We are a university team that enters one Mars-style field contest a year. We need a six-wheeled rover with a manipulator arm and gripper, driven by radio over rough ground, for collecting and repair tasks.

1. One rover a year, built by students in our own sheet-metal and machine workshop. We can't make moulds or press tools, and our printers don't run soft materials.
2. It starts inside the contest's 1.2 m square, with the arm folded.
3. Target mass is 49.1 kg, ready to drive.
4. It drives at 1.2 m/s on the level. With the arm drawn in it climbs 25°, and stays put there with the power off.
5. All six wheels stay on the ground when a middle wheel meets a 90 mm bump or hollow.
6. It straddles a rock 300 mm high and 300 mm wide.
7. The arm carries 5 kg at 1.0 m from its shoulder, to the front and both sides, on level ground. It does the same to the front when the rover faces 15° downhill.
8. The gripper reaches the ground ahead of the wheels and a panel 1 m up. It takes objects up to 150 mm wide, and the arm can press single keyboard keys with 10 N.
9. Supply is 24 V, with one hour of contest work on a charge.
10. One outside button stops all motion and holds rover and arm, without software.
11. Inside go our computer (90 × 103 × 35 mm) and radio (120 × 60 × 25 mm). The driver needs views ahead, behind and at the gripper.
12. Sites are dry and dusty, in full sun, up to 40 °C. We don't run in rain.
13. A failed wheel or arm motor is changed in the field with hand tools.

The designer's answer:

## What the ground and the payload ask

My parts estimate is 54.6 kg. With 5 kg in the gripper that is 59.6 kg, or 585 N.

- **Slope:** 585 × sin 25° × 0.123 m / 6 = 5.1 Nm a wheel.
- **Bump:** one wheel carries a whole side, trebled: about 900 N. At the bogie's pivot this bends the leg with 900 × 0.28 = 252 Nm, over 3.9 cm³ 65 MPa. The welds there, softened by heat, must still be worked out, with the wheel's 110 mm offset.
- **Shoulder:** the payload at 1.0 m is 49 Nm. The arm beyond the shoulder, estimated at 10.8 kg centred 0.61 m out, adds up to 65 Nm.
- **Tipping forward:** stretched straight, payload and arm pull 77 Nm about the front wheels' contact. The other 43.8 kg, centred near the middle axle, holds with 43.8 × 9.81 × 0.425 = 183 Nm.

## Main choices

| Question | Chosen | Alternative, and why it loses |
|---|---|---|
| Six wheels down | Two bogies a side, hinged at the middle wheel | A rigid frame lifts an end wheel on a 90 mm bump. A rocker-bogie has fewer pivots, but its rocker spans about 640 mm; the bogies repeat short mitred legs front and rear |
| Keeping the box level | Bar across the tail | Bevel gears on the main axle would block the bore that carries the wheel leads |
| Wheel support | Bearings on the motor's housing | The gearhead's 12 mm shaft would carry the wheel too: 300 N sideways at the tyre's 123 mm radius is 37 Nm, or 218 MPa |
| Shoulder and elbow | Planetary gearhead, then cycloidal stage | 120 Nm at 20°/s is 42 W. A worm at 40 % efficiency asks 105 W of an 80 W motor |
| Box | Folded, riveted sheet | A welded tube frame needs a skin as well |

## Bogies that fold at the middle wheel

Legs are 45 × 3 mm tubes at 45°. On each side, two 203 mm box arms hang from the main axle like scissors and hold the bogies. A pair closes 40° and opens 44° between its stops, so the middle wheel drops 115 mm and rises 105 mm against the line of the end wheels.

The knee hinge lies 50 mm below the middle axle. This lifts each end wheel's share of its side from 0.34 to 0.40, which helps when the arm reaches over one end. The price is a knee only 58 mm above the ground.

The tail bar turns on a 20 mm post and is linked to lugs 150 mm up the rear legs. Ahead of the rear axles, the links make the middle wheels share the box's pitching load.

## A wheel that runs on its motor

Each gearmotor sits in a turned housing welded to the leg. The hub drum runs outside it on two 50 × 65 × 7 mm sealed bearings, 73 mm apart, so the shaft carries torque only. The tyre is a nylon casing with a 50 × 5 mm rubber tread glued on, because soft materials can't be printed. It cushions less than a soft tyre would.

## Joints and fingers

| Axis | Needs | Has, rated / peak |
|---|---|---|
| Wheels | 5.1 Nm | 10 / 15 Nm; 115 W from a 160 W motor |
| Base turn | 31 Nm, arm stretched across a 15° slope | 80 / 120 Nm |
| Shoulder | 114 Nm at 1.0 m; 121 Nm straight | 120 / 180 Nm |
| Elbow | 58 Nm | 120 / 180 Nm |
| Wrist pitch, yaw | 19, 17 Nm | 24 / 36 Nm each |
| Tool roll | 10 Nm, 5 kg held 200 mm off axis | 24 / 36 Nm |
| Fingers | 49 N a pad, at friction 0.5 | 240 N at the nut, an estimated 150 N at the pads |
| Key pusher | 10 N | 20 / 40 N |

Three 120 mm stages (20:1) and three 74 mm stages (15:1) serve the six joints. At 180 Nm each large disc pushes its bearing tangentially with 90 Nm / (20 × 1.2 mm) = 3.75 kN. The full load is an estimated 5.4 kN against a static rating of 10.5. The small bearings see 1.8 against 2.25 kN, a thin margin.

The upper arm is a 45 × 2 mm tube: 180 Nm over 2.78 cm³ is 65 MPa. Its clamp dowels enter from the side, on the neutral axis for lifting.

A left-and-right-hand screw moves both fingers, and its worm drive holds them unpowered. At mid-pad, 150 N puts at most 19 Nm on the 10 mm guide rod, or 190 MPa, so the rod is hardened.

## Carrying the arm into thin sheet

Two bulkheads, 168 mm apart, stand under the arm's base. The 180 Nm peak becomes a pair of forces of 1.1 kN, which the bulkheads take out to the box's walls through riveted end flanges.

## Materials and processes for one rover

| Pieces | Material | Process, and what it asks |
|---|---|---|
| Hull, walls, bulkheads | 5052-H32, 2 mm | Laser, folded; 21 mm flanges, clinch nuts for screws |
| Suspension arms | 5052-H32, 3 mm | Laser, folded; pivots reamed in line afterwards |
| Legs, axle, arm tubes | 6061-T6 tube | Sawn, drilled in jigs |
| Drive housings, drums, gearbox housings | 6061-T6 | Turned, then drilled or milled |
| Output flanges | 7075-T6 | Turned, milled |
| Cycloidal discs | 450 HB steel | Milled hard, in one set-up |
| Eccentrics | 16MnCr5 large, 42CrMo4 small | Turned, milled, ground; the large ones case-hardened for needles |
| Tyres, axle mounts, camera stalk | PA12 | Powder printing |
| Gripper body, fingers, board carriers | PETG | Filament printing, rod and bush bores reamed |
| Tread, finger pads | Natural rubber | Laser-cut sheet |

Gearmotors, bearings, lead screw, rod ends, batteries, cameras, computer and radio are bought; the motor and power boards are our own.

## Power, stop and leads

Two 25.6 V, 12 Ah packs lie at the tail, opposite the arm. The stop button feeds the contactor's coil, the motor controllers and eight spring brakes (wheels, shoulder, elbow). Pressing it cuts the drives and drops the brakes. A wheel brake holds 0.2 × 63 = 12.6 Nm, one at the shoulder or elbow 0.2 × 100 × 20 = 400 Nm.

Wheel leads leave through the hollow axle, follow the suspension arms and end at six plugs on the legs. Arm leads run outside, with loops at the joints.

## Assembly and service

Rivet the box, then fit electronics and packs, and after them the axle, which passes over the radio and the contactor. Weld bogies and arms in jigs, ream the pivots and press in the bushes. Fit the tail bar, slide the arms on the axle, lock the collars, pin on the bogies, then fit the bar's links and the wheels. The gearboxes are built on the bench, and the manipulator goes up on the deck last, from its base out.

A wheel motor comes out inboard once hub plate, four screws and cap are off. Arm motors sit on adapters screwed on from outside, so the gearboxes stay shut. The shoulder and elbow brakes leave with their motors, and the arm then falls. So the field kit needs a stand (not in the model yet) that adjusts from 0.6 to 1.1 m and carries 50 kg, and a strap that ties the forearm to it 0.1 m beyond the elbow, before either motor is unscrewed. With the shoulder's motor out, the stretched arm presses on it with 65 / 0.54 = 120 N. With the elbow's motor out, the level forearm's own 58 - 49 × 0.71 = 23 Nm press with 230 N. Its tube runs 68 mm above the elbow's axis, so a rising forearm presses harder: at 30°, with 23 / (0.1 - 0.068 × tan 30°) = 380 N of the stand's 490. Two people hold an arm whose forearm rises more steeply, or that has stopped over the box or below 0.6 m, out of the stand's reach. For the base motor, the arm must first come off the deck. The wrist's yaw motor hangs behind the pitch motor, so it comes out first.

## Check against the brief

| Need | Verdict |
|---|---|
| 1 Workshop | Met for moulds, press tools and soft prints: none needed. Own workshop open, see question 5 |
| 2 1.2 m square | Met: 1,165 × 950 mm, elbow folded back |
| 3 49.1 kg | Missed: estimated 54.6 kg, to be weighed |
| 4 Speed, slope | Speed met: 110 rpm gives 1.4 m/s. Torque and brakes suffice at 25°; grip and the suspension's stance to be tested |
| 5 90 mm | Bump met, 105 up. Hollow, 115 down, missed unless it also leaves room for the knee beside the wheel |
| 6 Rock | Met: belly at 355 mm, about 355 mm between the lead loops. The knees beside the wheels clear only 58 mm |
| 7 5 kg at 1.0 m | Shoulder torque not shown: 114 of 120 Nm, on an estimated arm mass. Above 11.8 kg on the scales, centred as estimated, the arm must get lighter. Straight out it passes its rating by 1 Nm. Stance with the arm to the sides, and the downhill limit, estimated at 18°, to be tested |
| 8 Gripper | Met: 192 mm opening, 20 N at the key. With the tool straight down ahead of the wheels, the wrist is about 0.5 m from the shoulder, and the arm spans 0.86 m. A panel 1 m up is 0.37 m above the shoulder, so a wrist 0.5 m ahead is at most 0.62 m from the shoulder |
| 9 One hour | To be tested: 614 Wh allows 614 W on average |
| 10 Stop | Drives and brakes met; base and wrist hold by gearing alone, to be tested |
| 11 Units, views | Met: computer and radio are drawn full size on the box's floor. Six cameras: two ahead, one behind, two on the forearm, one in the gripper |
| 12 Dust, heat | To be tested: wheel bearings are sealed and arm gearboxes enclosed, but rod ends, pivot bushes and lead screw are open, wheel motors and box breathe through vents, and PETG softens when hot. Before release the vents need dust filters, the open joints and screw need covers, and the motors' heat in their PETG clips must be worked out |
| 13 Motor change | Met for the wheels, base and wrist; the base motor is the slow one. Met for shoulder and elbow once the kit has its stand and strap, which take 380 N at most, and with two people where the stand can't serve. Missed for the finger motor: the lead screw that runs through it is bonded in |

## Next steps

The model below lacks these. 1 and 2 hold up its release, as do the bogie welds' strength, the field kit's stand and need 12's filters, covers and heat sum; 3 to 5 do so until the team has answered.

1. Base and wrist joints that creep in a stop test on the bench get spring brakes, which add mass and need room: the base motor ends 3 mm above the box's floor, and the pitch motor 2 mm short of the yaw motor.
2. The lead screw needs a sliding fit in its bearings, held endwise by a set screw in the motor's hub, whose strength has to be worked out. That set screw must also be within reach wherever a dead motor has stopped the hub: the gripper's body is open to it only at the front.
3. Is 49.1 kg a firm limit? Then 5.5 kg must come off, first from the wheel gearmotors, which have twice the slope's torque.
4. Are the hollows at least 215 mm wide? Otherwise the knee must rise, which unloads the end wheels.
5. Can your workshop powder-print a 246 mm tyre, case-harden and grind? Otherwise, may those pieces be made outside?

design.py (build123d, millimetres) builds the pieces and their assembly, and ends with product, the parts list, where each made piece names the folder of its shop programs. Its other words: bodies: what moves as one, the first standing still; joins: how the copies of a body hold; joints: a tree, each at 0 in the pose drawn; stops: copies that meet at the end of a range; loops: pins that close a linkage; couples: gears, screws, belts and cables; rolls: how it runs on the floor; cables: drawn only; order: each copy with the way it comes from, and how far; show: about six seconds of the product at work; along: threaded on before the wire is fixed; yearly: how many are made in a year; spec: the ratings, loads, sizes and flows of such a product; drives: what moves each axis; tools: tool points with their payload. Part 1 of 5:

FILE: design.py
"""Six-wheeled contest rover with double-bogie suspension and a six-axis cycloidal arm. Front toward -y, left side toward +x."""

from collections import namedtuple
from contextlib import contextmanager
from math import acos, asin, atan2, cos, degrees, hypot, radians, sin, sqrt, tan
from types import SimpleNamespace

from build123d import *


# Wheels; z runs outward along the axle from the middle of the tyre
# The shop prints no 95A polyurethane, so the tyres are printed in nylon and run on a tread cut from rubber sheet
TYRE_D, TYRE_W = 246, 110
TYRE_SHOULDER_R, TYRE_SHOULDER_ANGLE, TYRE_WALL = 43, 48, 2.5
TREAD_COUNT, TREAD_DEPTH, TREAD_GROOVE, TREAD_SLANT = 36, 2, 6, -45
TREAD_W, TREAD_T, TREAD_RAIL, TREAD_BED = 50, 5, 3, 3
RIB_PAIRS, RIB_WALL, RIB_SWEEP = 10, 2, 36
TRACK, AXLE_PITCH = 790, 425
HUB_D, HUB_PLATE_T, HUB_BOSS_D, HUB_BOSS_L, HUB_SPOKE, HUB_RIM = 96, 6, 26, 12, 11, 7
HUB_BOLTS, HUB_BOLT_R = 5, 42
DRUM_D, DRUM_BORE = 70, 63
HUB_HALF = TYRE_W / 2 - HUB_PLATE_T
WHEEL_BEARING = (50, 65, 7)  # 6810-2RS
WHEEL_BEARING_Z = (-52, 21)
HOUSING_D, HOUSING_START = 54, -158
HOUSING_MOUTH, HOUSING_BORE, HOUSING_FLOOR = 48, 45, 6
WHEEL_SLIP, WHEEL_FLOAT = 0.05, 0.2  # the standing inner rings slide on, and have end play
HOUSING_END = WHEEL_BEARING_Z[1] + WHEEL_BEARING[2] + WHEEL_FLOAT
RETAINER_T = 3
CAP_LIP, CAP_PLUG, CAP_WALL, CAP_SCREW_Z, CAP_HOLE, CAP_VENT_R = 7, 11, 3, 4, 22, 16

# Gearmotors: body and its sections (gearhead, motor, encoder and any brake), pilot, face screws, keyed shaft (DIN 6885)
Motor = namedtuple("Motor", "d sections pilot screw screw_r shaft reach key key_to")
WHEEL_MOTOR = Motor(42, (60, 66, 35), 25, 4, 17.5, 12, 58, 4, 7.8)
BASE_MOTOR = Motor(42, (66, 57, 15), 25, 4, 17.5, 10, 28, 3, 6.4)
JOINT_MOTOR = Motor(42, (80, 75, 35), 25, 4, 17.5, 10, 28, 3, 6.4)
WRIST_MOTOR = Motor(28, (34, 34, 10), 13, 3, 11, 6, 21, 2, 4)

# Suspension; it stands level, with all six wheels on a flat floor
TUBE_D = 45
TUBE_WALL, UPPER_WALL, FOREARM_WALL = 3, 2, 3
LEG_X, LEG_ANGLE = 285, 45
LEG_L = AXLE_PITCH / 2 / cos(radians(LEG_ANGLE))
COPE_START = 17
MAIN_Z, AXLE_D, AXLE_WALL = 410, 35, 4
PIVOT_UP = (MAIN_Z - TYRE_D / 2) * sin(radians(LEG_ANGLE))  # each arm stands square to its leg
# The bogies hinge under the middle axle, which gives each end wheel 0.4 of the load
KNEE_DROP, KNEE_W, KNEE_START, KNEE_BEVEL, KNEE_LAP = 50, 70, 58, 30, 46
HOOK_T, HOOK_ELBOW, HOOK_ROOM, KNEE_SWING = 4, (60, -32, 22), 60, 32
VENT_D = 3
AXLE_LINER = (22, 8, 1.5)  # bore, plug, lip
AXLE_SLOT_X, AXLE_SLOT = 130, (84, 23)
FRONT_W, REAR_W, FORK_T, FORK_BEND_R = 80, 60, 3, 4
LOBE_R, TIP_R, WEB_RISE = 32, 18, 7
# The arms of a pair close 40 degrees and open 44: the middle wheel drops 115 and rises 105 against the line of the end wheels
SCISSOR_SHUT, SCISSOR_OPEN, FORK_DEPTH, BELLY_INSET = 40, 44, 44, 3
WEB_NOTCH_R, WEB_NOTCH_DEPTH = 22, 9
WEB_WINDOW, WEB_HOLE_D, WEB_HOLES_X, WEB_EYES = (18, 36, 44), 26, (72, 120), (141, 9, 8)
SADDLE_AT, SADDLE_W, SADDLE_WALL, SADDLE_SCREW = (154, 29), 10, 3, 11
PIN_D, SLEEVE_D, PIVOT_BUSH = 10, 20, (10, 12, 15, 18, 1)  # bore, outside, length, flange, flange thickness
MAIN_BUSH, MAIN_PLAY, PLASTIC_PRESS = (AXLE_D, 39, 14, 47, 2), 0.3, 0.1
BOSS_D, BOSS_OUT, MAIN_HUB_D, END_PLAY = 54, 9, 46, 0.3
COLLAR_D, COLLAR_W, AXLE_PROUD = 50, 12, 2
DOG_SCREW, DOG = (6, 10), (4, 3)  # ISO 4028 and its point; two in each collar hold over 5 kN of thrust
PIVOT_REACH = FRONT_W / 2 + BOSS_OUT + MAIN_BUSH[4] + END_PLAY
COLLAR_X = LEG_X + PIVOT_REACH + COLLAR_W / 2
AXLE_HALF = COLLAR_X + COLLAR_W / 2 + AXLE_PROUD
RING_D, KNEE_EYE_D, GUSSET_UP = 68, 28, 52
# The links pull on the rear legs ahead of the axles, so the middle wheels share the box's pitch: all six stay down with 5 kg at full reach
LUG_T, LUG_UP, LUG_OFF, LUG_FOOT, LUG_EYE_D = 8, 150, 38, 44, 22
LINK_D, BALL_D, BALL_W, BALL_SPACER, BALL_LEAN = 10, 16, 14, 3, 28
BALL_BOLT_HOLE, BALL_NECK, BALL_FOOT, BALL_FOOT_T = 6.1, 8.2, 14, 1.2
LINK_X = LEG_X - LUG_T / 2 - BALL_SPACER - BALL_W / 2
ROD_END_D, ROD_END_W, ROD_END_L, ROD_END_IN = 22, 8, 36, 14
BAR_Y, BAR_Z, BAR_END_R = 413, 452, 9
BAR_T, BAR_MID_R = 15, 30
BAR_HALF = LINK_X - BALL_W / 2 - BALL_SPACER
BAR_STOP_R, BAR_STOP_D, BAR_SWING = 42, 10, 20
BAR_BUSH = (20, 23, 7, 30, 1.5)  # one in each face of the bar
BAR_PLATE, BAR_PLATE_SCREWS, POST_D = (130, 52, 12), (56, 17), 30
LUG_EYE = Vector(0, AXLE_PITCH, TYRE_D / 2) + Vector(0, -LUG_UP, LUG_OFF).rotate(Axis.X, -LEG_ANGLE)
BAR_EYE = Vector(0, BAR_Y, BAR_Z)
LINK_L = (BAR_EYE - LUG_EYE).length - 2 * (ROD_END_L - ROD_END_IN)

# Chassis box
SHEET, BEND_R, FLANGE_W, FLANGE_HOLE = 2, 2, 21, 13
DECK_Z, BELLY_Z = 495, 355
NOSE_Y, NOSE_HALF, NOSE_Z, RAMP_Y = -408, 62, 422, -275
SHOULDER_Y, SIDE_X = -70, 220
TAIL_Y, TAIL_Z, TAIL_RAMP_Y = 390, 420, 358
SEAM_Y = -54
PANEL_T, PANEL_LAP = 2, 13
CHEEK_PANEL = [(42, 420), (149, 366), (336, 366), (336, 484), (170, 484)]  # along the cheek from the nose, height
CHEEK_VENT = [(39, 438), (103, 470), (39, 470)]
SIDE_PANEL = [(108, 366), (356, 366), (382, 421), (382, 480), (108, 480)]  # y, height
COVER_Y, COVER_Z, COVER_T, COVER_SCREW_IN = (-60, 104), (450, 491), 3, 30
MOUNT_D, MOUNT_T, MOUNT_SCREW_R, MOUNT_SPIGOT_D, MOUNT_SPIGOT_L = 78, 8, 32, 49, 34
BULKHEAD_HALVES, BULKHEAD_GAP, BULKHEAD_WINDOW, WINDOW_X, BULKHEAD_END_X = {-1: 120, 1: 194}, 84, (84, 84), 55, 178  # front, rear
BULKHEAD_RELIEF, WALL_RIVET_COUNT, WALL_RIVET_HALF, CHEEK_POST = 3, 6, 52, 36
DOUBLER_HALF, DOUBLER_T, DOUBLER_SCREW_X, DECK_HOLE_D = 110, 5, 95, 124
HANDLE_AT, HANDLE_L, HANDLE_H, HANDLE_BAR, HANDLE_W, HANDLE_SCREW = (170, 50), 190, 38, 10, 18, 84
STOP_AT, ISOLATOR_AT, GROMMET_AT = (150, 288), (100, 178), (-80, -30)
CHARGE_AT, FUSE_AT, KNOB = (60, 144), (100, 128), (15, 11)
KNOB_THREAD, CHARGE_DEPTH, FUSE_DEPTH = 12, 20, 32
LID_SCREWS_Y = (-36, -12, 12, 160, 354)
ANTENNA, ANTENNA_AT = (52, 29, 18), (-175, 105)  # across, high, stud
MAST_AT, MAST_W, MAST_H, MAST_T, MAST_BEND_R, MAST_BAR, MAST_KNOT, MAST_FOOT = (-8, 98), 84, 120, 5, 7.5, 7, 68, 40
BATTERY, BATTERY_AT, STRAP_T, STRAP_W, STRAP_FOOT = (150, 180, 75), (100, 258), 1.5, 40, 17
BATTERY_PLAY, FOAM, FOAM_FITTED = 0.5, (120, 36, 5), 3.5
PACK_SOCKET, PACK_SOCKET_IN, PACK_PLUG, PACK_PLUG_IN, PACK_PLUG_UP = (26, 14, 17), 15, (21, 28, 10), 10, 10
BATTERY_SCREW = BATTERY[0] / 2 + 13
COMPUTER, COMPUTER_AT, COMPUTER_LIFT = (90, 103, 35), (-72, -140), 30  # lifted, so that its ports face the bulkheads' windows
COMPUTER_FAN = (40, 18, 10)  # well, hub, depth
USB, RJ45 = (12.5, 5.1), (11.7, 8.5)  # USB-A and 8P8C sockets
PORTS = {"radio": (-12, 12, 1, RJ45), "head": (8, 18, 1, USB), "snout": (8, 7, 1, USB), "tail": (28, 18, 1, USB), "receiver": (28, 7, 1, USB),
         "nose": (28, 18, -1, USB), "ramp": (28, 7, -1, USB)}  # x, z, back (1) or front (-1)
RADIO, RADIO_AT = (120, 60, 25), (-110, -10)
RECEIVER, RECEIVER_AT = (50, 50, 15), (20, -10)
CONTACTOR, CONTACTOR_AT, CONTACTOR_STUD = (60, 36, 32), (140, -25), (15, -8, 10)
POWER_BOARD, POWER_BOARD_AT, POWER_BOARD_HOLES, STANDOFF_L, TERMINAL_H = (100, 120), (86, -140), (45, 55), 10, 4
RAIL_AT = (100, 125)
CAMERA, LENS_D, LENS_L, CAMERA_SCREW, NOSE_CAMERA_Z = (32, 32, 12), 20, 10, 12, 443
NOSE_SLOT, NOSE_SLOT_AT = (22, 5), (-29, NOSE_Y, 440)
BOARD, BOARD_T, BOARD_HOLES, BOARD_BOSS = (60, 50), 1.6, (26, 21), (7, 6)
BOARD_PLUGS = {"in": (-13.8, -19), "out": (-13.8, 19), "motor": (24, 0), "sensor": (-26, 0)}
POWER_PLUGS = {"right minus": (-24, 50), "left minus": (-9, 50), "right motor rail": (6, 50), "left motor rail": (21, 50), "battery": (35, 50),
               "coil": (-43, 46), "stop": (-35.5, 54), "radio": (20, -53), "computer": (-41, -40), "arm": (41, -33),
               **{f"{name} {where} wheel": (x, y) for name, x in (("left", 41), ("right", -41)) for where, y in (("front", 30), ("middle", 9), ("rear", -12))}}
WHEEL_CABLE, TIE_UP, LEG_PLUG, LEG_PLUG_UP = 9, 180, (9, 16, 28), 120
RAIL_PITCH, RAIL_T, RAIL_SCREW, RAIL_TUBE_SCREW, RAIL_GROOVE, RAIL_TIE_WAY = 64, 4, 64, 78, (10, 0.6), (6, 28, 2)

# Cycloidal gearboxes, 20:1 and 15:1; z runs to the output from the housing's floor. At the peaks of 180 and 36 Nm each disc's bearing takes 5.4 and 1.8 kN
# (static ratings 10.5 and 2.25), and each of the eccentric's two end bearings 1.9 and 0.65 kN (2.55 and 0.84). The lobes see 1300 MPa at rated
# torque, where 450 HB bears 1600 for a million passes, or 240 hours of motion at full load
LARGE = SimpleNamespace(
    name="Large", d=120, floor=10.5, adapter=(48, 5), ears=(29, 4, 45), ear_r=5.5, pins=21, pin=(6, 26), pin_r=43, throw=1.2, disc_t=10, disc_gap=1.2, disc_float=0.2, collar=27, step=1.5,
    disc_bearing="HK2210", end_bearing="6903", main_bearing=(80, 96, 8), main_z=25, face=41, relief=(52.5, 9, 27.5),
    out_pins=8, roller_d=11, out_pin_r=27.5, out_pin=(8, 35), ring_t=3, ring_bore=91, ring_screws=8, ring_screw=4, ring_screw_r=54,
    mount_screw=5, mount_r=53, mount_depth=13, out_screw=5, out_r=35, out_angle=67.5, spigot=(30, 3), dowel=(5, 12), motor=JOINT_MOTOR)
SMALL = SimpleNamespace(
    name="Small", d=74, floor=8, adapter=(30, 3), ears=(18.5, 2, 0), ear_r=4, pins=16, pin=(4, 20), pin_r=27, throw=0.9, disc_t=7, disc_gap=1.2, disc_float=0, collar=17.4, step=1,
    disc_bearing="6902", end_bearing="6800", main_bearing=(50, 61, 5), main_z=19, face=31, relief=None,
    out_pins=6, roller_d=None, out_pin_r=19.5, out_pin=(5, 26), ring_t=2, ring_bore=57, ring_screws=6, ring_screw=3, ring_screw_r=33.7,
    mount_screw=4, mount_r=20.5, mount_depth=8, out_screw=4, out_r=20.5, out_angle=25, spigot=(20, 2), dowel=(4, 10), motor=WRIST_MOTOR)
BEARINGS = {"6800": (10, 19, 5), "6801": (12, 21, 5), "6902": (15, 28, 7), "6903": (17, 30, 7), "6810": WHEEL_BEARING, "HK2210": (22, 28, 10)}  # ISO 15 and ISO 3245
# Play from the m6 pins' true size: on the lobes, across each bore of a disc, and in a roller. Pin circles and bearing seats are cut in one set-up and the journals are ground,
# so they stray 0.025 at most, of the 0.045 that is free on every side; the backlash is 0.5 degrees in the large stage and 0.65 in the small
DISC_PLAY, PIN_PLAY, ROLLER_PLAY = 0.045, 0.09, 0.06
ADAPTER_RECESS, ADAPTER_PLAY, ADAPTER_RIM, ADAPTER_LEAD = 1.5, 0.04, 1, 0.3
DISC_LIFT, SHAFT_PLAY, WASHER_T, CLAMP_RING_WALL, RING_NIP, SCALE_T = 0.5, 0.1, 0.8, 2, 0.15, 1.5
HEAD_T, HEAD_TAB, HEAD_SOCKET = 1.6, (7, 14), (5, 10, 6)

# Arm
J1_Y, BASE_RING_D, BASE_RING_H, BASE_RING_FLOOR, BASE_RING_STEP = -140, 132, 24, 3, 11
J1_BACK = DECK_Z + DOUBLER_T + BASE_RING_FLOOR
TURRET_T, TURRET_HALF, GUSSET_T, GUSSET_L, GUSSET_H = 8, 58, 5, 92, 104
J2_Z, J2_X = 627, -58
UPPER_ARM, UPPER_ANGLE, UPPER_TAILS = 440, 50, (80, 36)
FOREARM, FOREARM_UP, FOREARM_DIP, FOREARM_TAILS = 422, 68, 12, (66, 34)
CLAMP_L, CLAMP_H, CLAMP_D, CLAMP_EAR, CLAMP_SLIT = 64, 30, 55, 40, 2
CLAMP_LEAD, CLAMP_PIN = 0.8, (4, 10)
ELBOW_T = 8
CUT_WINDOW, MILLED_WINDOW = 0.3, 0.15  # room round a motor's adapter
WRIST_PITCH, WRIST_YAW, WRIST_SWING = 22, 24, 100
CAN_D, CAN_L, CAN_WALL, CAN_FLOOR, RIB_T, RIBS_AT = 68, 66, 2.5, 5, 4, (16, 54)
J5_OUT, J5_UP, SHELF_T, SHELF_HALF = 97, 48, 6, 30
J6_UP, J6_OUT, BRACKET_T, BRACKET_HALF, BRACKET_TAIL = 25, 46, 6, 31, 41
TOOL_PLATE_D, TOOL_PLATE_T = 84, 6
CLIP_WALL, CLIP_L, CLIP_FLAG, CLIP_LUG = 3.5, 24, 52, 10
END_CAP_L, END_CAP_WALL = 30, 2.5
PLUG_WINDOW = (13, 20)  # passes a 10-way Micro-Fit plug
STALK_AT, STALK_RING, STALK_TOP, STALK_FOOT, STALK_NECK, STALK_TENON = 170, (57, 44), (-36, 160), (30, 40), 16, 22
HOOD_PITCH, HOOD_W, HOOD_WALL, HOOD_LID = 42, 44, 3, 2
HOOD = [(0, -13), (60, -13), (64, -9), (64, 48), (60, 52), (44, 52), (44, 104), (30, 122), (-6, 122), (-6, 58), (0, 55)]  # back, up
HOOD_CAMERAS, HOOD_SCREWS = ((0, 31), (-6, 82)), ((56, -5), (30, 111))
HOOD_WINDOWS, HOOD_BOSS, HOOD_SLOT = [(44, 38, 15, 15)], (17, 58, 30, 1.5), (114, 28, 6, 5)
USB_HUB, USB_HUB_AT, HUB_SOCKET, HUB_SOCKET_PITCH, HOOD_WAY_X = (20, 30, 12), (46, HOOD_CAMERAS[0][1]), (8.5, 4.5, 3), 10, 28  # JST GH sockets, 4 ways
STALK_FLUTE_R, STALK_FLUTE_DEPTH = 3.5, 2
P_CLIP, P_CLIP_AT = (16, 1, 8, 9.5), (17, 40)  # bore, band, width, tab; on the rear gusset
POST_AT, POST_UP, POST_EYE, POST_T, POST_SCREW = 298, 44, 12, 12, 19
FOREARM_RAIL_AT, FOREARM_TIE_AT, UPPER_TIE_AT, MOTOR_TIE_AT = 290, 60, 260, 18

# Gripper; z runs along the tool from the tool plate, x along the rods
BODY_HALF, BODY_W, BODY_STEP, BODY_NECK, BODY_L, BODY_SCREWS = 34, 37, (54, 66), 23, 100, (28, 12)
BODY_POCKET, BODY_EYE = (15, 35, 13, 16, 8), (14, 55, 5)  # x, z and sizes
SNOUT_Y, SNOUT_HALF, SNOUT_L, SNOUT_HEAD = (-37, -16), 16, 166, (34, 30)
SNOUT_GROOVE, SNOUT_WINDOW = (12, 78, 153, 11, 3), (-4.5, 116, 6, 40)  # x, from z, to z, bend, depth; x, z and sizes
BARREL, BARREL_GLUE, LEAD_SLOT = (8, 28), 0.1, 3.6
GUIDE_Z, SCREW_Z, ROD_L, GUIDE_D, SCREW_D, SCREW_LEAD = 42, 76, 308, 10, 12, 3
WORM_BOX, WORM_MOTOR, WORM_HUB, WORM_SCREWS = ((-16, 9), (-12, 32), 18), (24.4, 19.5, 42), (20, 7), (21, 12)
SCREW_BEARING, SCREW_FLAT = "6801", (1, 4.5)
PUSHER, PUSHER_Y, PUSHER_START, PUSHER_STROKE, PUSHER_TIP = (16, 14, 100), -26.5, 66, 50, 22
FINGER = [(20, 40), (28, 31), (61, 31), (68, 24), (101, 24), (108, 4), (228, 4), (228, 18), (97, 53), (56, 53), (53, 58), (29, 58), (20, 47)]  # z, x when shut
FINGER_WINDOWS = [[(102, 27), (102, 45), (146, 33)], [(114, 10), (111, 20), (158, 28), (160, 10)], [(166, 10), (164, 28), (214, 15), (214, 10)]]
FINGER_W, PAD_T, PAD_Z = 28, 4, (110, 226)
# The short square nut has 1.4 degrees of play and floats 2 either way in its pocket, so it only pushes
NUT, NUT_PLAY, NUT_FLOAT, NUT_ROOM = (18, 12), 0.25, 2, 0.3
KEEPER, KEEPER_SCREW = (38, 26, 2), (15, 8)
GUIDE_BUSH, GUIDE_NECK_D, GUIDE_PLAY = (16, 44), 13, 0.07
FINGER_GAP = 50

# Metric fasteners: pitch, clearance hole, cap head, button head and its height, key
PITCH = {3: 0.5, 4: 0.7, 5: 0.8, 6: 1, 8: 1.25}
CLEAR = {3: 3.4, 4: 4.5, 5: 5.5, 6: 6.6}
CAP_HEAD = {3: 5.5, 4: 7, 5: 8.5, 6: 10}
BUTTON_HEAD = {3: (5.7, 1.65), 4: (7.6, 2.2), 5: (9.5, 2.75)}
KEY = {3: 2.5, 4: 3, 5: 4, 6: 5}
PRESS, LIGHT_PRESS, SLIP = 0.02, 0.01, 0.01  # interference of a bearing ring, over and under 60 across; play in a floating one
CUP_PRESS, BOND_GAP = 0.03, 0.03  # a drawn cup takes its size from its seat; a bonded ring has room for the compound
DOWEL_PRESS, DOWEL_OVER = 0.02, 0.01  # a dowel's hole is reamed this much under, and an m6 pin is this much over
INSERT = (5, 8)  # heat-set, M4
WASHER_M6, WIDE_WASHER_M4 = (6.4, 12, 1.6), (4.3, 12, 1)  # ISO 7089, ISO 7093
RIVET_D, RIVET_HOLE, CLINCH_HOLE, STANDOFF_D, TAPPING_D, TAPPING_PILOT = 3, 3.1, 5.4, 4.2, 2.9, 2.5
SUNK_HEAD = 5.4  # a countersunk rivet's, 90 degrees

UP = (Align.CENTER, Align.CENTER, Align.MIN)
DOWN = (Align.CENTER, Align.CENTER, Align.MAX)
FLIP = Rot(180, 0, 0)


# ---------------------------------------------------------------- Features

Bore = namedtuple("Bore", "kind at along d depth through")
Bend = namedtuple("Bend", "face a b angle radius beyond")
BORES, BENDS, PROFILES = [], [], []  # machined holes, bends and turned profiles, as they are modelled


def polar(r, angle):
    return r * cos(radians(angle)), r * sin(radians(angle))


def circle_of(r, count, start=0):
    return [polar(r, start + 360 * k / count) for k in range(count)]


def corners_of(x, y):
    return [(x, y), (-x, y), (-x, -y), (x, -y)]


def spread(a, b, count):
    return [a + (b - a) * k / (count - 1) for k in range(count)]


def top(z):
    return Plane.XY.offset(z)


def under(z):
    """The face at z that looks down; its y is the piece's -y."""
    return Plane((0, 0, z), (1, 0, 0), (0, 0, -1))


def outline(points, plane=Plane.XY, radius=0):
    """A polygon with rounded corners."""
    twice_area = sum(a[0] * b[1] - a[1] * b[0] for a, b in zip(points, [*points[1:], points[0]]))
    with BuildSketch(plane) as sketch:
        Polygon(*(points if twice_area > 0 else points[::-1]), align=None)
        if radius:
            fillet(sketch.vertices(), radius)
    return sketch.sketch


def belt(circles, plane=Plane.XY):
    """The outline that a belt takes round circles (x, y, r), given counter-clockwise; r = 0 is a corner."""
    runs = []
    for (x, y, r), (u, v, s) in zip(circles, [*circles[1:], circles[0]]):
        out = Vector(polar(1, degrees(atan2(v - y, u - x) - acos((r - s) / hypot(u - x, v - y)))))
        runs.append((Vector(x, y) + out * r, Vector(u, v) + out * s))
    with BuildSketch(plane) as sketch:
        with BuildLine():
            for (a, b), (c, _) in zip(runs, [*runs[1:], runs[0]]):
                Line(a, b)
                if (c - b).length > 1e-6:
                    TangentArc(b, c, tangent=b - a)
        make_face()
    return sketch.sketch


def half_section(*corners):
    """The section of a turned piece from corners (diameter, z) or (diameter, z, chamfer)."""
    plain, points = [Vector(c[0] / 2, c[1]) for c in corners], []
    for k, corner in enumerate(corners):
        ends = (plain[k - 1], plain[(k + 1) % len(plain)])
        points += [plain[k] + (end - plain[k]).normalized() * corner[2] for end in ends] if len(corner) > 2 else [plain[k]]
    PROFILES.append([(p.X, p.Y) for p in points])
    return outline(PROFILES[-1], Plane.XZ)


def sleeve(bore, d, z0, z1, edge=0.3):
    return half_section((bore, z0, edge), (d, z0, edge), (d, z1, edge), (bore, z1, edge))


def pierce(face, spots, d, depth):
    """Holes that are cut or printed with the outline, into a face."""
    with Locations(*[face.location * Pos(*spot) for spot in spots]):
        Cylinder(d / 2, depth, align=DOWN, mode=Mode.SUBTRACT)


def drill(face, spots, d, depth, kind="drill", through=True):
    BORES.extend(Bore(kind, face.from_local_coords(spot), -face.z_dir, d, depth, through) for spot in spots)
    pierce(face, spots, d, depth)


def counterbore(face, spots, d, depth):
    drill(face, spots, d, depth, "counterbore", False)


def ream(face, spots, d, depth, through=False):
    drill(face, spots, d, depth, "ream", through)
    if not through:
        pierce(face, spots, d - 0.2, depth + 0.7)


def tap(face, spots, m, depth, through=False):
    drill(face, spots, m, depth, "tap", through)
    if not through:
        pierce(face, spots, round(m - PITCH[m], 1), depth + 2.5 * PITCH[m])


def fold(face, a, b, angle, t=SHEET, radius=BEND_R):
    """Bends the sheet that lies on face at its edge a-b (metal on the left) toward +z. Gives the plane beyond, y leading away."""
    a, b, up = face.from_local_coords(a), face.from_local_coords(b), face.z_dir
    along, middle = (b - a).normalized(), (a + b) / 2
    hinge = Axis(middle + up * (t + radius), -along) if angle > 0 else Axis(middle - up * radius, along)
    revolve(Face(Wire.make_polygon([a, b, b + up * t, a + up * t])), hinge, abs(angle))
    turned = [v.rotate(Axis((0, 0, 0), hinge.direction), abs(angle)) for v in (middle - hinge.position, up)]
    BENDS.append(Bend(face, a, b, angle, radius, Plane(hinge.position + turned[0], -along, turned[1])))
    return BENDS[-1].beyond


def flange(face, a, b, angle, length, t=SHEET, radius=BEND_R):
    """A bend and a straight leg of that length."""
    beyond, half = fold(face, a, b, angle, t, radius), (Vector(b) - Vector(a)).length / 2
    extrude(outline([(-half, 0), (half, 0), (half, length), (-half, length)], beyond), t)
    return beyond


def inset(points, by):
    """A convex polygon, given counter-clockwise, with its sides moved in."""
    moved = []
    for before, here, after in zip([points[-1], *points], points, [*points[1:], points[0]]):
        u, v = (Vector(before) - Vector(here)).normalized(), (Vector(after) - Vector(here)).normalized()
        moved.append(tuple(Vector(here) + (u + v) * (by / u.cross(v).length))[:2])
    return moved


# ---------------------------------------------------------------- Standard parts

def screw(m, length, head, socket):
    """head: its section above the bearing face."""
    tip = 0.12 * m
    with BuildPart() as part:
        revolve(half_section((0, -length), (m, -length, tip), (m, 0), *head, (0, head[-1][1])), Axis.Z)
        with BuildSketch(top(head[-1][1])):
            RegularPolygon(socket / 2, 6, major_radius=False)
        extrude(amount=-0.55 * head[-1][1], mode=Mode.SUBTRACT)
    return part.part


def make_cap_screw(m, length):
    return screw(m, length, [(CAP_HEAD[m], 0), (CAP_HEAD[m], m, m / 12)], KEY[m])


def make_button_screw(m, length):
    d, h = BUTTON_HEAD[m]
    return screw(m, length, [(d, 0), (d, 0.15 * h), (0.85 * d, 0.55 * h), (0.5 * d, h)], m / 2 + 0.5)


def make_tapping_screw(length):
    with BuildPart() as part:
        revolve(half_section((0, -length), (0.6, -length), (TAPPING_D, 2.3 - length), (TAPPING_D, 0), (5.5, 0), (5.5, 1.4), (3.6, 2.4), (0, 2.4)), Axis.Z)
        with BuildSketch(top(2.4)):
            Rectangle(2.8, 0.6)
            Rectangle(0.6, 2.8)
        extrude(amount=-1.3, mode=Mode.SUBTRACT)
    return part.part


def make_set_screw(m, length, dog=None):
    tip = [(dog[0], -length, 0.3), (dog[0], dog[1] - length), (m, dog[1] - length, 0.3)] if dog else [(m, -length, 0.12 * m)]
    with BuildPart() as part:
        revolve(half_section((0, -length), *tip, (m, 0), (0, 0)), Axis.Z)
        with BuildSketch():
            RegularPolygon(m / 4, 6, major_radius=False)
        extrude(amount=-m / 2, mode=Mode.SUBTRACT)
    return part.part


SHOULDER_THREAD = 13


def make_shoulder_screw(length):
    """ISO 7379, 10 with M8."""
    with BuildPart() as part:
        tip = -length - SHOULDER_THREAD
        revolve(half_section((0, tip), (8, tip, 1), (8, -length), (PIN_D - 0.03, -length, 0.3), (PIN_D - 0.03, 0), (16, 0), (16, 7, 0.6), (0, 7)), Axis.Z)
        with BuildSketch(top(7)):
            RegularPolygon(2.5, 6, major_radius=False)
        extrude(amount=-4, mode=Mode.SUBTRACT)
    return part.part


def make_nut(m, across, height, collar=0):
    with BuildPart() as part:
        with BuildSketch():
            RegularPolygon(across / 2, 6, major_radius=False)
        extrude(amount=height)
        if collar:
            Cone(0.5 * across, 0.4 * across, height + collar, align=UP)
        Hole(m / 2)
    return part.part


def make_ring(bore, d, length):
    with BuildPart() as part:
        Cylinder(d / 2, length, align=UP)
        Hole(bore / 2)
    return part.part


def make_dowel(d, length):
    with BuildPart() as part:
        revolve(half_section((0, 0), (d, 0, 0.3), (d, length, 0.3), (0, length)), Axis.Z)
    return part.part


def make_rivet():
    head, grip = 1.75 * RIVET_D, 2 * SHEET
    with BuildPart() as part:
        with BuildSketch(Plane.XZ):
            with BuildLine():
                Polyline((head / 2, 0), (RIVET_D / 2, 0), (RIVET_D / 2, -grip), (head / 2, -grip))
                TangentArc((0, -grip - 0.6 * RIVET_D), (head / 2, -grip), tangent=(1, 0))
                TangentArc((0, 0.6 * RIVET_D), (head / 2, 0), tangent=(1, 0))
                Line((0, 0.6 * RIVET_D), (0, -grip - 0.6 * RIVET_D))
            make_face()
        revolve(axis=Axis.Z)
    return part.part


def make_sunk_rivet():
    head, grip = 1.5 * RIVET_D, 2 * SHEET
    with BuildPart() as part:
        revolve(half_section((0, -grip - RIVET_D / 2), (head, -grip - RIVET_D / 2, 0.4), (head, -grip), (RIVET_D, -grip), (RIVET_D, (RIVET_D - SUNK_HEAD) / 2), (SUNK_HEAD, 0), (0, 0)), Axis.Z)
    return part.part


def make_clinch_nut():
    with BuildPart() as part:
        revolve(half_section((4, -0.9), (CLINCH_HOLE, -0.9), (CLINCH_HOLE, 0), (7.9, 0), (7.9, 2), (4, 2)), Axis.Z)
    return part.part


def ring_split(sizes):
    """Where a bearing's inner ring ends."""
    return sizes[0] + 0.32 * (sizes[1] - sizes[0])


def make_inner_ring(sizes):
    bore, _, width = sizes
    with BuildPart() as part:
        revolve(half_section((bore, 0, 0.3), (ring_split(sizes), 0), (ring_split(sizes), width), (bore, width, 0.3)), Axis.Z)
    return part.part


def make_outer_ring(sizes):
    _, d, width = sizes
    with BuildPart() as part:
        revolve(half_section((ring_split(sizes) + 0.4, 0), (d, 0, 0.3), (d, width, 0.3), (ring_split(sizes) + 0.4, width)), Axis.Z)
    return part.part


def make_bush(sizes):
    """A flanged polymer bush; the flange lies on z = 0."""
    bore, d, length, collar, t = sizes
    with BuildPart() as part:
        revolve(half_section((bore + 0.08, t - length), (d, t - length, 0.3), (d, 0), (collar, 0), (collar, t), (bore + 0.08, t)), Axis.Z)
    return part.part


SHAFT_HUB = 2  # the shaft's shoulder is this much wider than the shaft


def make_gearmotor(motor):
    """The face lies at z = 0, the body below it."""
    gears, can, encoder = motor.sections
    well, length = motor.shaft + SHAFT_HUB + 0.1, sum(motor.sections)
    with BuildPart() as part:
        revolve(half_section((0, -10), (well, -10), (well, 2), (motor.pilot - 0.05, 2, 0.3), (motor.pilot - 0.05, 0), (motor.d, 0, 0.5), (motor.d, -gears), (motor.d - 2, -gears),
                             (motor.d - 2, -gears - 2), (motor.d, -gears - 2), (motor.d, -gears - can, 1), (motor.d - 4, -gears - can), (motor.d - 4, -length, 1), (0, -length)), Axis.Z)
        pierce(Plane.XY, circle_of(motor.screw_r, 4), motor.screw, 10)
        if motor is JOINT_MOTOR:
            pierce(under(-length), circle_of(12, 2), 3, 8)
    return part.part


def make_gearmotor_shaft(motor, shoulder):
    with BuildPart() as part:
        revolve(half_section((0, -10), (motor.shaft + SHAFT_HUB, -10), (motor.shaft + SHAFT_HUB, shoulder), (motor.shaft - 0.02, shoulder), (motor.shaft - 0.02, motor.reach, 0.5), (0, motor.reach)), Axis.Z)
        with Locations((0, 0, shoulder + 1)):
            Box(motor.key_to - 0.2, motor.key - 0.04, motor.reach - shoulder - 2, align=(Align.MIN, Align.CENTER, Align.MIN))
    return part.part


def keyway(motor, z0, z1):
    """DIN 6885 keyway toward +x."""
    with Locations((0, 0, z0)):
        Box(motor.key_to, motor.key, z1 - z0, align=(Align.MIN, Align.CENTER, Align.MIN), mode=Mode.SUBTRACT)


# ---------------------------------------------------------------- Wheels

TREAD_ANGLES = [2 + 360 * k / TREAD_COUNT for k in range(TREAD_COUNT)]
WHEEL_FACE = HOUSING_END - HOUSING_FLOOR
WHEEL_SHOULDER = HUB_HALF - HUB_BOSS_L - WHEEL_FACE - 0.5


def tyre_section(depth, past=0):
    """All that lies deeper than depth under the tread: a flat crown, round shoulders, and flanks steep enough to print."""
    r, centre = TYRE_SHOULDER_R - depth, Vector(TYRE_D / 2 - TYRE_SHOULDER_R, TYRE_W / 2 - TYRE_SHOULDER_R)
    crown, flank = centre + Vector(r, 0), centre + Vector(polar(r, TYRE_SHOULDER_ANGLE))
    rim = Vector(flank.X - (TYRE_W / 2 + past - flank.Y) * tan(radians(TYRE_SHOULDER_ANGLE)), TYRE_W / 2 + past)
    with BuildSketch(Plane.XZ) as sketch:
        with BuildLine():
            Line((crown.X, -crown.Y), crown)
            for up in (1, -1):
                TangentArc((crown.X, up * crown.Y), (flank.X, up * flank.Y), tangent=(0, up))
                Polyline((flank.X, up * flank.Y), (rim.X, up * rim.Y), (0, up * rim.Y), (0, 0))
        make_face()
    return sketch.sketch


def make_tyre():
    """A casing with slanted grooves and a channel for the tread, on crossed, curved ribs that meet in pointed arches."""
    hub_r, reach, seat = DRUM_D / 2 + 0.3, TYRE_D / 2 - TREAD_T - TREAD_BED + 2, HUB_D / 2 + 3
    with BuildPart() as groove:
        slant, floor = radians(TREAD_SLANT), []
        for angle in (0, 16, 32, 48):
            r, z, _ = Vector(TYRE_D / 2 - TYRE_SHOULDER_R, TYRE_W / 2 - TYRE_SHOULDER_R) + Vector(polar(TYRE_SHOULDER_R - TREAD_DEPTH, angle))
            floor.append((sqrt(r * r - (z * tan(slant)) ** 2), z / cos(slant)))
        with BuildSketch(Plane.XZ.rotated((TREAD_SLANT, 0, 0))):
            with BuildLine():
                Spline(*[(x, -s) for x, s in floor[::-1]], *floor)
                Polyline(floor[-1], (TYRE_D, floor[-1][1]), (TYRE_D, -floor[-1][1]), (floor[-1][0], -floor[-1][1]))
            make_face()
        extrude(amount=TREAD_GROOVE / 2, both=True)
    with BuildSketch() as rib:
        with BuildLine():
            ThreePointArc(polar(hub_r + 2, 0), polar(0.62 * reach, 0.68 * RIB_SWEEP), polar(reach, RIB_SWEEP))
            offset(amount=RIB_WALL / 2)
        make_face()
    with BuildPart() as cells:
        with BuildSketch(Plane.XY.rotated((0, 0, 180 / RIB_PAIRS))):
            Circle(reach - 2)
            Circle(hub_r + 3, mode=Mode.SUBTRACT)
            with PolarLocations(0, RIB_PAIRS):
                add([rib.sketch, rib.sketch.mirror(Plane.XZ)], mode=Mode.SUBTRACT)
            with Locations(*circle_of(HUB_BOLT_R, HUB_BOLTS, -180 / RIB_PAIRS)):
                Circle(CLEAR[5] - 0.7, mode=Mode.SUBTRACT)
            fillet(vertices().filter_by(lambda v: hypot(v.X, v.Y) < hub_r + 3.1), 0.5)
        extrude(amount=TYRE_W, both=True)
        revolve(tyre_section(TREAD_DEPTH + TYRE_WALL, 1), Axis.Z, mode=Mode.INTERSECT)
    with BuildPart() as part:
        revolve(tyre_section(0), Axis.Z)
        revolve(outline([(TYRE_D / 2 + r, z) for r, z in corners_of(TREAD_T, TREAD_W / 2 + 0.2)], Plane.XZ), Axis.Z, mode=Mode.SUBTRACT)
        for up in (1, -1):
            revolve(outline([(0, up * HUB_HALF), (seat, up * HUB_HALF), (seat + HUB_PLATE_T + 1, up * (TYRE_W / 2 + 1)), (0, up * (TYRE_W / 2 + 1))], Plane.XZ), Axis.Z, mode=Mode.SUBTRACT)
        pierce(top(TYRE_W / 2), [(0, 0)], 2 * hub_r, TYRE_W)
        pierce(top(TYRE_W / 2), circle_of(HUB_BOLT_R, HUB_BOLTS), CLEAR[5], TYRE_W)
        add([*cells.solids(), *(Rot(0, 0, angle) * groove.solid() for angle in TREAD_ANGLES)], mode=Mode.SUBTRACT, clean=False)
    return part.part


def tread_slot():
    """Its corners in the flat strip: along, across."""
    half, wide = TREAD_W / 2 - TREAD_RAIL, TREAD_GROOVE / 2 / cos(radians(TREAD_SLANT))
    return [(s - z * tan(radians(TREAD_SLANT)), z) for s, z in corners_of(wide, half)]


def make_tread():
    """A rubber strip, glued round the tyre's channel; its slots carry on the tyre's grooves."""
    middle = (TYRE_D - TREAD_T) / 2
    with BuildPart() as slot:
        loft([outline([(x * tan(s / middle), z) for s, z in tread_slot()], Plane.YZ.offset(x)) for x in (middle - 2 * TREAD_T, middle + TREAD_T)], ruled=True)
    with BuildPart() as part:
        Cylinder(TYRE_D / 2, TREAD_W)
        Hole(TYRE_D / 2 - TREAD_T)
        add([Rot(0, 0, angle) * slot.solid() for angle in TREAD_ANGLES], mode=Mode.SUBTRACT)
    return part.part


def make_hub_drum():
    seat, width, (inner, outer) = WHEEL_BEARING[1] - PRESS, WHEEL_BEARING[2], WHEEL_BEARING_Z
    with BuildPart() as part:
        revolve(half_section((seat, -TYRE_W / 2, 0.5), (HUB_D, -TYRE_W / 2, 1), (HUB_D, -HUB_HALF, 0.5), (DRUM_D, -HUB_HALF), (DRUM_D, HUB_HALF, 0.6), (seat + 0.6, HUB_HALF, 0.5),
                             (seat + 0.6, outer + width + 2), (seat, outer + width + 1), (seat, outer), (DRUM_BORE, outer), (DRUM_BORE, inner + width), (seat, inner + width)), Axis.Z)
        tap(under(-TYRE_W / 2), circle_of(HUB_BOLT_R, HUB_BOLTS), 5, HUB_PLATE_T, through=True)
    return part.part


def make_hub_plate():
    """Five spokes, keyed to the gearmotor's shaft."""
    face = TYRE_W / 2
    with BuildPart() as part:
        revolve(half_section((WHEEL_MOTOR.shaft, HUB_HALF - HUB_BOSS_L, 0.5), (HUB_BOSS_D, HUB_HALF - HUB_BOSS_L, 0.5), (HUB_BOSS_D, HUB_HALF), (HUB_D, HUB_HALF, 0.5), (HUB_D, face, 1), (WHEEL_MOTOR.shaft, face, 0.5)), Axis.Z)
        with BuildSketch(top(HUB_HALF)):
            Circle(HUB_D / 2 - HUB_RIM)
            Circle(HUB_BOSS_D / 2 + 2, mode=Mode.SUBTRACT)
            with PolarLocations(HUB_D / 4, HUB_BOLTS):
                Rectangle(HUB_D / 2, HUB_SPOKE, mode=Mode.SUBTRACT)
            fillet(vertices(), 3.5)
        extrude(amount=HUB_PLATE_T, mode=Mode.SUBTRACT)
        drill(under(HUB_HALF), circle_of(HUB_BOLT_R, HUB_BOLTS), CLEAR[5], HUB_PLATE_T)
        keyway(WHEEL_MOTOR, HUB_HALF - HUB_BOSS_L, face)
    return part.part


CAP_SCREW = Plane((0, -HOUSING_D / 2, HOUSING_START + CAP_SCREW_Z), (0, 0, 1), (0, -1, 0))
MOUTH_END = WHEEL_BEARING_Z[0] - 6


def make_drive_housing():
    """Holds the gearmotor, and is the wheel's stub axle."""
    seat, shoulder = WHEEL_BEARING[0] - WHEEL_SLIP, WHEEL_BEARING_Z[0]
    with BuildPart() as part:
        revolve(half_section((HOUSING_MOUTH, HOUSING_START, 0.5), (HOUSING_D, HOUSING_START, 0.5), (HOUSING_D, shoulder, 0.3), (seat, shoulder), (seat, HOUSING_END, 0.8),
                             (WHEEL_MOTOR.pilot, HOUSING_END, 0.3), (WHEEL_MOTOR.pilot, WHEEL_FACE), (HOUSING_BORE, WHEEL_FACE), (HOUSING_BORE, MOUTH_END), (HOUSING_MOUTH, MOUTH_END)), Axis.Z)
        drill(top(HOUSING_END), circle_of(WHEEL_MOTOR.screw_r, 4), CLEAR[4], HOUSING_FLOOR)
        drill(CAP_SCREW, [(0, 0)], CLEAR[3], (HOUSING_D - HOUSING_MOUTH) / 2 + 0.5)
    return part.part


def make_bearing_retainer():
    with BuildPart() as part:
        Cylinder(HOUSING_D / 2, RETAINER_T, align=UP)
        pierce(top(RETAINER_T), [(0, 0)], WHEEL_MOTOR.shaft + 6, RETAINER_T)
        pierce(top(RETAINER_T), circle_of(WHEEL_MOTOR.screw_r, 4), CLEAR[4], RETAINER_T)
    return part.part


def make_drive_cap():
    """Closes the housing's inboard end; the lead and its plug leave by the middle, the cooling air by the ring of holes."""
    end, plug = HOUSING_START - CAP_LIP, HOUSING_MOUTH - 0.5
    with BuildPart() as part:
        revolve(half_section((CAP_HOLE, end), (HOUSING_D - 2, end, 3), (HOUSING_D - 2, HOUSING_START), (plug, HOUSING_START), (plug, HOUSING_START + CAP_PLUG, 1),
                             (plug - 2 * CAP_WALL, HOUSING_START + CAP_PLUG), (plug - 2 * CAP_WALL, end + CAP_WALL), (CAP_HOLE, end + CAP_WALL)), Axis.Z)
        with Locations((0, -plug / 2 + 2, end + CAP_WALL)):
            Box(8, 7, CAP_LIP + CAP_PLUG - CAP_WALL, align=(Align.CENTER, Align.MIN, Align.MIN))
        pierce(top(end + CAP_WALL), circle_of(CAP_VENT_R, 6), 4, CAP_WALL)
        pierce(CAP_SCREW, [(0, 0)], TAPPING_PILOT, 15)
    return part.part


# ---------------------------------------------------------------- Bogies

def leg(start, pivots=(), coped=True):
    """z runs up the tube from the axle, x along the axle; the mitre is longest at -y."""
    with BuildPart() as part:
        with BuildSketch(top(start if coped else 0)):
            Circle(TUBE_D / 2)
            Circle(TUBE_D / 2 - TUBE_WALL, mode=Mode.SUBTRACT)
        extrude(amount=LEG_L + TUBE_D)
        split(bisect_by=Plane((0, 0, LEG_L), (1, 0, 0), (0, 1, 1)), keep=Keep.BOTTOM)
        if coped:
            Cylinder(HOUSING_D / 2 + 0.1, TUBE_D, rotation=(0, 90, 0), mode=Mode.SUBTRACT)
        else:  # cut back, to clear the front bogie's leg when the knee folds
            split(bisect_by=Plane((0, 0, start), (1, 0, 0), (0, *polar(1, 90 - KNEE_BEVEL))), keep=Keep.TOP)
        if pivots:
            drill(Plane.YZ.offset(TUBE_D / 2), [(0, z) for z in pivots], SLEEVE_D, TUBE_D)
        else:
            drill(Plane((0, TUBE_D / 2, LEG_L / 4), (1, 0, 0), (0, 1, 0)), [(0, 0)], VENT_D, TUBE_WALL + 0.2)  # vents the welded bogie
    return part.part


def make_outer_leg():
    return leg(COPE_START)


def make_inner_leg():
    return leg(COPE_START, [PIVOT_UP])


def make_knee_leg():
    return leg(KNEE_START, [PIVOT_UP], coped=False)


def sleeve_half(fork):
    return fork / 2 - FORK_T - PIVOT_BUSH[4] - END_PLAY


def pivot_sleeve(fork):
    with BuildPart() as part:
        half = sleeve_half(fork)
        revolve(half_section((0, -half), (SLEEVE_D - 0.1, -half, 0.3), (SLEEVE_D - 0.1, half, 0.3), (0, half)), Axis.Z)
        ream(top(half), [(0, 0)], PIVOT_BUSH[1], 2 * half, through=True)
    return part.part


def make_long_sleeve():
    return pivot_sleeve(FRONT_W)


def make_short_sleeve():
    return pivot_sleeve(REAR_W)


def make_knee_sleeve():
    return pivot_sleeve(KNEE_W)


def make_knee_plate():
    """A pair on the middle housing is the fork for the rear bogie; y is up."""
    with BuildPart() as part:
        extrude(belt([(0, 0, RING_D / 2), (0, -KNEE_DROP, KNEE_EYE_D / 2)]), FORK_T)
        extrude(belt([(0, 0, RING_D / 2), (0, GUSSET_UP - 8, 8)]), FORK_T)
        pierce(top(FORK_T), [(0, 0)], HOUSING_D + 0.3, FORK_T)
        ream(top(FORK_T), [(0, -KNEE_DROP)], PIN_D, FORK_T, through=True)
    return part.part


def make_knee_hook():
    """A pair on the rear bogie's leg reaches round the middle housing to the knee; x runs back from the axle, y up."""
    r, path = KNEE_EYE_D / 2 + 1, Edge.make_circle(KNEE_DROP, Plane((0, -KNEE_DROP, 0)), 90 - KNEE_SWING, 90 + KNEE_SWING)
    blank = belt([(0, -KNEE_DROP, r), HOOK_ELBOW, (*polar(KNEE_START + KNEE_LAP - r, LEG_ANGLE), r), (*polar(KNEE_START + r, LEG_ANGLE), r)])
    with BuildPart() as part:
        with BuildSketch():
            add(blank)
            SlotArc(path, HOOK_ROOM, mode=Mode.SUBTRACT)
            fillet(vertices().filter_by(lambda v: path.distance_to(v) < HOOK_ROOM / 2 + 0.01 and blank.wire().distance_to(v) < 0.01), 2)
        extrude(amount=HOOK_T)
        pierce(top(HOOK_T), [(0, -KNEE_DROP)], SLEEVE_D + 0.2, HOOK_T)
    return part.part


def make_link_lug():
    """Stands on the rear leg; x runs up the leg from the axle."""
    with BuildPart() as part:
        extrude(belt([(LUG_UP - LUG_FOOT / 2, TUBE_D / 2, 0), (LUG_UP + LUG_FOOT / 2, TUBE_D / 2, 0), (LUG_UP, LUG_OFF, LUG_EYE_D / 2)]), LUG_T)
        drill(top(LUG_T), [(LUG_UP, LUG_OFF)], BALL_BOLT_HOLE, LUG_T)
    return part.part


# ---------------------------------------------------------------- Suspension arms

BOGIE_PIVOT = Vector(0, *polar(PIVOT_UP, LEG_ANGLE)) + Vector(0, 0, TYRE_D / 2)
ARM_L = hypot(BOGIE_PIVOT.Y, MAIN_Z - BOGIE_PIVOT.Z)
ARM_TAPER = degrees(asin((LOBE_R - TIP_R) / ARM_L))
ARM_MAIN, ARM_TIP = (0, LOBE_R + WEB_RISE), (ARM_L * cos(radians(ARM_TAPER)), TIP_R + WEB_RISE)
# The stops: opening, the upper ends of the two webs meet; closing, the rear arm's cheeks meet the front belly plate
WEB_START = -(ARM_MAIN[1] - FORK_T) * tan(radians(90 - LEG_ANGLE + ARM_TAPER - SCISSOR_OPEN / 2))
SHUT_ANGLE = radians(2 * (90 - LEG_ANGLE + ARM_TAPER) - SCISSOR_SHUT)
BELLY_START = (LOBE_R + (LOBE_R - BELLY_INSET) * cos(SHUT_ANGLE)) / sin(SHUT_ANGLE)
BELLY_FACE = Plane((0, 0, ARM_MAIN[1]), (1, 0, 0), (0, 0, 1)).rotated((0, 2 * ARM_TAPER, 0)).offset(LOBE_R - BELLY_INSET - FORK_T)
SADDLE_SPOTS = [(0, SADDLE_SCREW), (0, -SADDLE_SCREW)]


def saddle_face(side):
    return Plane((SADDLE_AT[0], side * FRONT_W / 2, SADDLE_AT[1]), (1, 0, 0), (0, side, 0))

def suspension_arm(width, main_hole, window):
    """A channel: the web lies on z = 0, x runs from the main axle to the bogie."""
    half, end = width / 2 - FORK_T - FORK_BEND_R, ARM_TIP[0] - FORK_DEPTH
    with BuildPart() as part:
        with BuildSketch():
            add(outline([(WEB_START, -half), (end, -half), (end, half), (WEB_START, half)]))
            with Locations(*[(x, 0) for x in WEB_HOLES_X]):
                Circle(WEB_HOLE_D / 2, mode=Mode.SUBTRACT)
            with Locations((end + WEB_NOTCH_R - WEB_NOTCH_DEPTH, 0)):  # the leg swings into it
                Circle(WEB_NOTCH_R, mode=Mode.SUBTRACT)
            if window:
                with Locations((WEB_WINDOW[0], 0)):
                    RectangleRounded(*WEB_WINDOW[1:], 4, mode=Mode.SUBTRACT)
                with Locations(*[(WEB_EYES[0], s * WEB_EYES[1]) for s in (1, -1)]):
                    Circle(WEB_EYES[2] / 2, mode=Mode.SUBTRACT)
        extrude(amount=FORK_T)
        for side, a, b in ((-1, WEB_START, end), (1, end, WEB_START)):
            fold(Plane.XY, (a, side * half), (b, side * half), 90, FORK_T, FORK_BEND_R)
            cheek = Plane.XZ.offset(-side * (width - FORK_T) / 2)
            extrude(belt([(WEB_START, WEB_RISE, 0), (*ARM_TIP, TIP_R), (*ARM_MAIN, LOBE_R)], cheek), FORK_T / 2, both=True)
        pierce(Plane.XZ.offset(width / 2), [ARM_MAIN], main_hole + 0.3, width)
        ream(Plane.XZ.offset(width / 2), [ARM_TIP], PIN_D, width, through=True)
        if window:  # in both cheeks, so that one arm serves either side
            for side in (1, -1):
                tap(saddle_face(side), SADDLE_SPOTS, 3, FORK_T, through=True)
    return part.part


def make_front_arm():
    return suspension_arm(FRONT_W, MAIN_HUB_D, True)


def make_rear_arm():
    return suspension_arm(REAR_W, MAIN_HUB_D, False)


def make_cable_saddle():
    """Holds the front wheel's cable, which runs along x, on the arm's cheek."""
    with BuildPart() as part:
        with BuildSketch(Plane.YZ):
            SlotCenterToCenter(WHEEL_CABLE, WHEEL_CABLE + 2 * SADDLE_WALL, rotation=90)
            Rectangle(2 * SADDLE_SCREW + 9, 2 * SADDLE_WALL)
            SlotCenterToCenter(WHEEL_CABLE, WHEEL_CABLE, rotation=90, mode=Mode.SUBTRACT)
        extrude(amount=SADDLE_W / 2, both=True)
        split(bisect_by=Plane.XY)
        pierce(top(SADDLE_WALL), SADDLE_SPOTS, CLEAR[3], SADDLE_WALL)
    return part.part


def belly_plate(width):
    """Closes the channel to a box."""
    half, end = width / 2 - FORK_T - 0.15, ARM_TIP[0] - FORK_DEPTH
    with BuildPart() as part:
        extrude(outline([(BELLY_START, -half), (end, -half), (end, half), (BELLY_START, half)]), FORK_T)
        pierce(top(FORK_T), [(x, 0) for x in spread(BELLY_START + 28, end - 28, 2)], WEB_HOLE_D, FORK_T)
    return part.part


def make_front_belly_plate():
    return belly_plate(FRONT_W)


def make_rear_belly_plate():
    return belly_plate(REAR_W)


def make_arm_boss():
    with BuildPart() as part:
        revolve(half_section((MAIN_BUSH[1], -FORK_T, 0.3), (MAIN_HUB_D, -FORK_T, 0.3), (MAIN_HUB_D, 0), (BOSS_D, 0), (BOSS_D, BOSS_OUT, 1), (MAIN_BUSH[1], BOSS_OUT, 0.5)), Axis.Z)
    return part.part


def make_main_bush():
    """Its bore leaves room for the drawn axle and for the welded bosses' lean; the flange lies on z = 0."""
    bore, d, length, collar, t = MAIN_BUSH
    with BuildPart() as part:
        revolve(half_section((bore + MAIN_PLAY, t - length, 0.3), (d + PLASTIC_PRESS, t - length, 0.5), (d + PLASTIC_PRESS, 0), (collar, 0), (collar, t, 0.3), (bore + MAIN_PLAY, t, 0.5)), Axis.Z)
    return part.part


MAIN_HUB_HALF = FRONT_W / 2 - FORK_T - MAIN_BUSH[4] - END_PLAY


def make_arm_hub():
    with BuildPart() as part:
        revolve(sleeve(MAIN_BUSH[1], MAIN_HUB_D, -MAIN_HUB_HALF, MAIN_HUB_HALF, 0.5), Axis.Z)
    return part.part


AXLE_SCREW_X = SIDE_X - MOUNT_SPIGOT_L + 7


def make_main_axle():
    """Runs through the box; the wheels' cables enter by the slots and leave by its ends."""
    with BuildPart() as part:
        with BuildSketch(Plane.YZ):
            Circle(AXLE_D / 2)
            Circle(AXLE_D / 2 - AXLE_WALL, mode=Mode.SUBTRACT)
        extrude(amount=AXLE_HALF, both=True)
        with BuildSketch():
            with Locations((AXLE_SLOT_X, 0), (-AXLE_SLOT_X, 0)):
                SlotOverall(*AXLE_SLOT)
        extrude(amount=AXLE_D, mode=Mode.SUBTRACT)
        tap(top(AXLE_D / 2), [(AXLE_SCREW_X, 0), (-AXLE_SCREW_X, 0)], 4, AXLE_WALL + 0.5, through=True)
        for face in (top(AXLE_D / 2), under(-AXLE_D / 2)):  # spotted through the collars, with the arms' end play set
            drill(face, [(COLLAR_X, 0), (-COLLAR_X, 0)], DOG[0] + 0.1, AXLE_WALL + 0.5)
    return part.part


def make_axle_liner():
    """Keeps the cables off the axle's edge. It is split, and goes round them once their plugs are through."""
    (bore, plug, lip), tight = AXLE_LINER, AXLE_D - 2 * AXLE_WALL + 0.7
    with BuildPart() as part:
        revolve(half_section((bore, -plug), (tight, -plug, 1), (tight, 0), (AXLE_D, 0), (AXLE_D, lip, 0.5), (bore, lip, 1)), Axis.Z)
    return part.part


def make_axle_collar():
    """Keeps one side's running gear on: the dog points of its two screws stand in holes in the axle's wall, and leave the bore to the cables."""
    with BuildPart() as part:
        revolve(sleeve(AXLE_D + 0.2, COLLAR_D, 0, COLLAR_W, 0.8), Axis.Z)
        for s in (1, -1):
            tap(Plane((s * COLLAR_D / 2, 0, COLLAR_W / 2), z_dir=(s, 0, 0)), [(0, 0)], DOG_SCREW[0], (COLLAR_D - AXLE_D) / 2 + 0.5, through=True)
    return part.part


MOUNT_SPOT = 1
MOUNT_CROSS_SCREW = Plane.YZ.offset(MOUNT_SPIGOT_D / 2).shift_origin((MOUNT_SPIGOT_D / 2, 0, AXLE_SCREW_X - SIDE_X))


def make_axle_mount():
    """z runs outward from the box's side."""
    boss = LEG_X - PIVOT_REACH - SIDE_X
    with BuildPart() as part:
        revolve(half_section((AXLE_D + 0.3, -MOUNT_SPIGOT_L, 0.8), (MOUNT_SPIGOT_D, -MOUNT_SPIGOT_L, 1), (MOUNT_SPIGOT_D, 0), (MOUNT_D, 0), (MOUNT_D, MOUNT_T, 1),
                             (BOSS_D - 2, MOUNT_T), (BOSS_D - 2, boss, 0.5), (AXLE_D + 0.3, boss, 0.5)), Axis.Z)
        pierce(top(MOUNT_T), circle_of(MOUNT_SCREW_R, 4, 45), CLEAR[4], MOUNT_T)
        pierce(MOUNT_CROSS_SCREW, [(0, 0)], CLEAR[4], MOUNT_SPIGOT_D / 2)
        pierce(MOUNT_CROSS_SCREW, [(0, 0)], BUTTON_HEAD[4][0] + 1, MOUNT_SPOT)
    return part.part


# ---------------------------------------------------------------- Differential

def make_differential_bar():
    """The slot's ends are its stops."""
    with BuildPart() as part:
        extrude(belt([(BAR_HALF, -BAR_END_R, 0), (BAR_HALF, BAR_END_R, 0), (0, 0, BAR_MID_R)]), BAR_T)
        mirror(about=Plane.YZ)
        with BuildSketch():
            SlotArc(Edge.make_circle(BAR_STOP_R, start_angle=-BAR_SWING, end_angle=BAR_SWING), BAR_STOP_D + 0.4)
        extrude(amount=BAR_T, mode=Mode.SUBTRACT)
        ream(top(BAR_T), [(0, 0)], BAR_BUSH[1], BAR_T, through=True)
        for s in (1, -1):
            tap(Plane((s * BAR_HALF, 0, BAR_T / 2), z_dir=(s, 0, 0)), [(0, 0)], 6, 17)
    return part.part


BAR_SHOULDER = BAR_Y - BAR_T / 2 - TAIL_Y - BAR_PLATE[2] - BAR_BUSH[4] - END_PLAY
POST_L = BAR_SHOULDER + BAR_T + 2 * (BAR_BUSH[4] + END_PLAY)
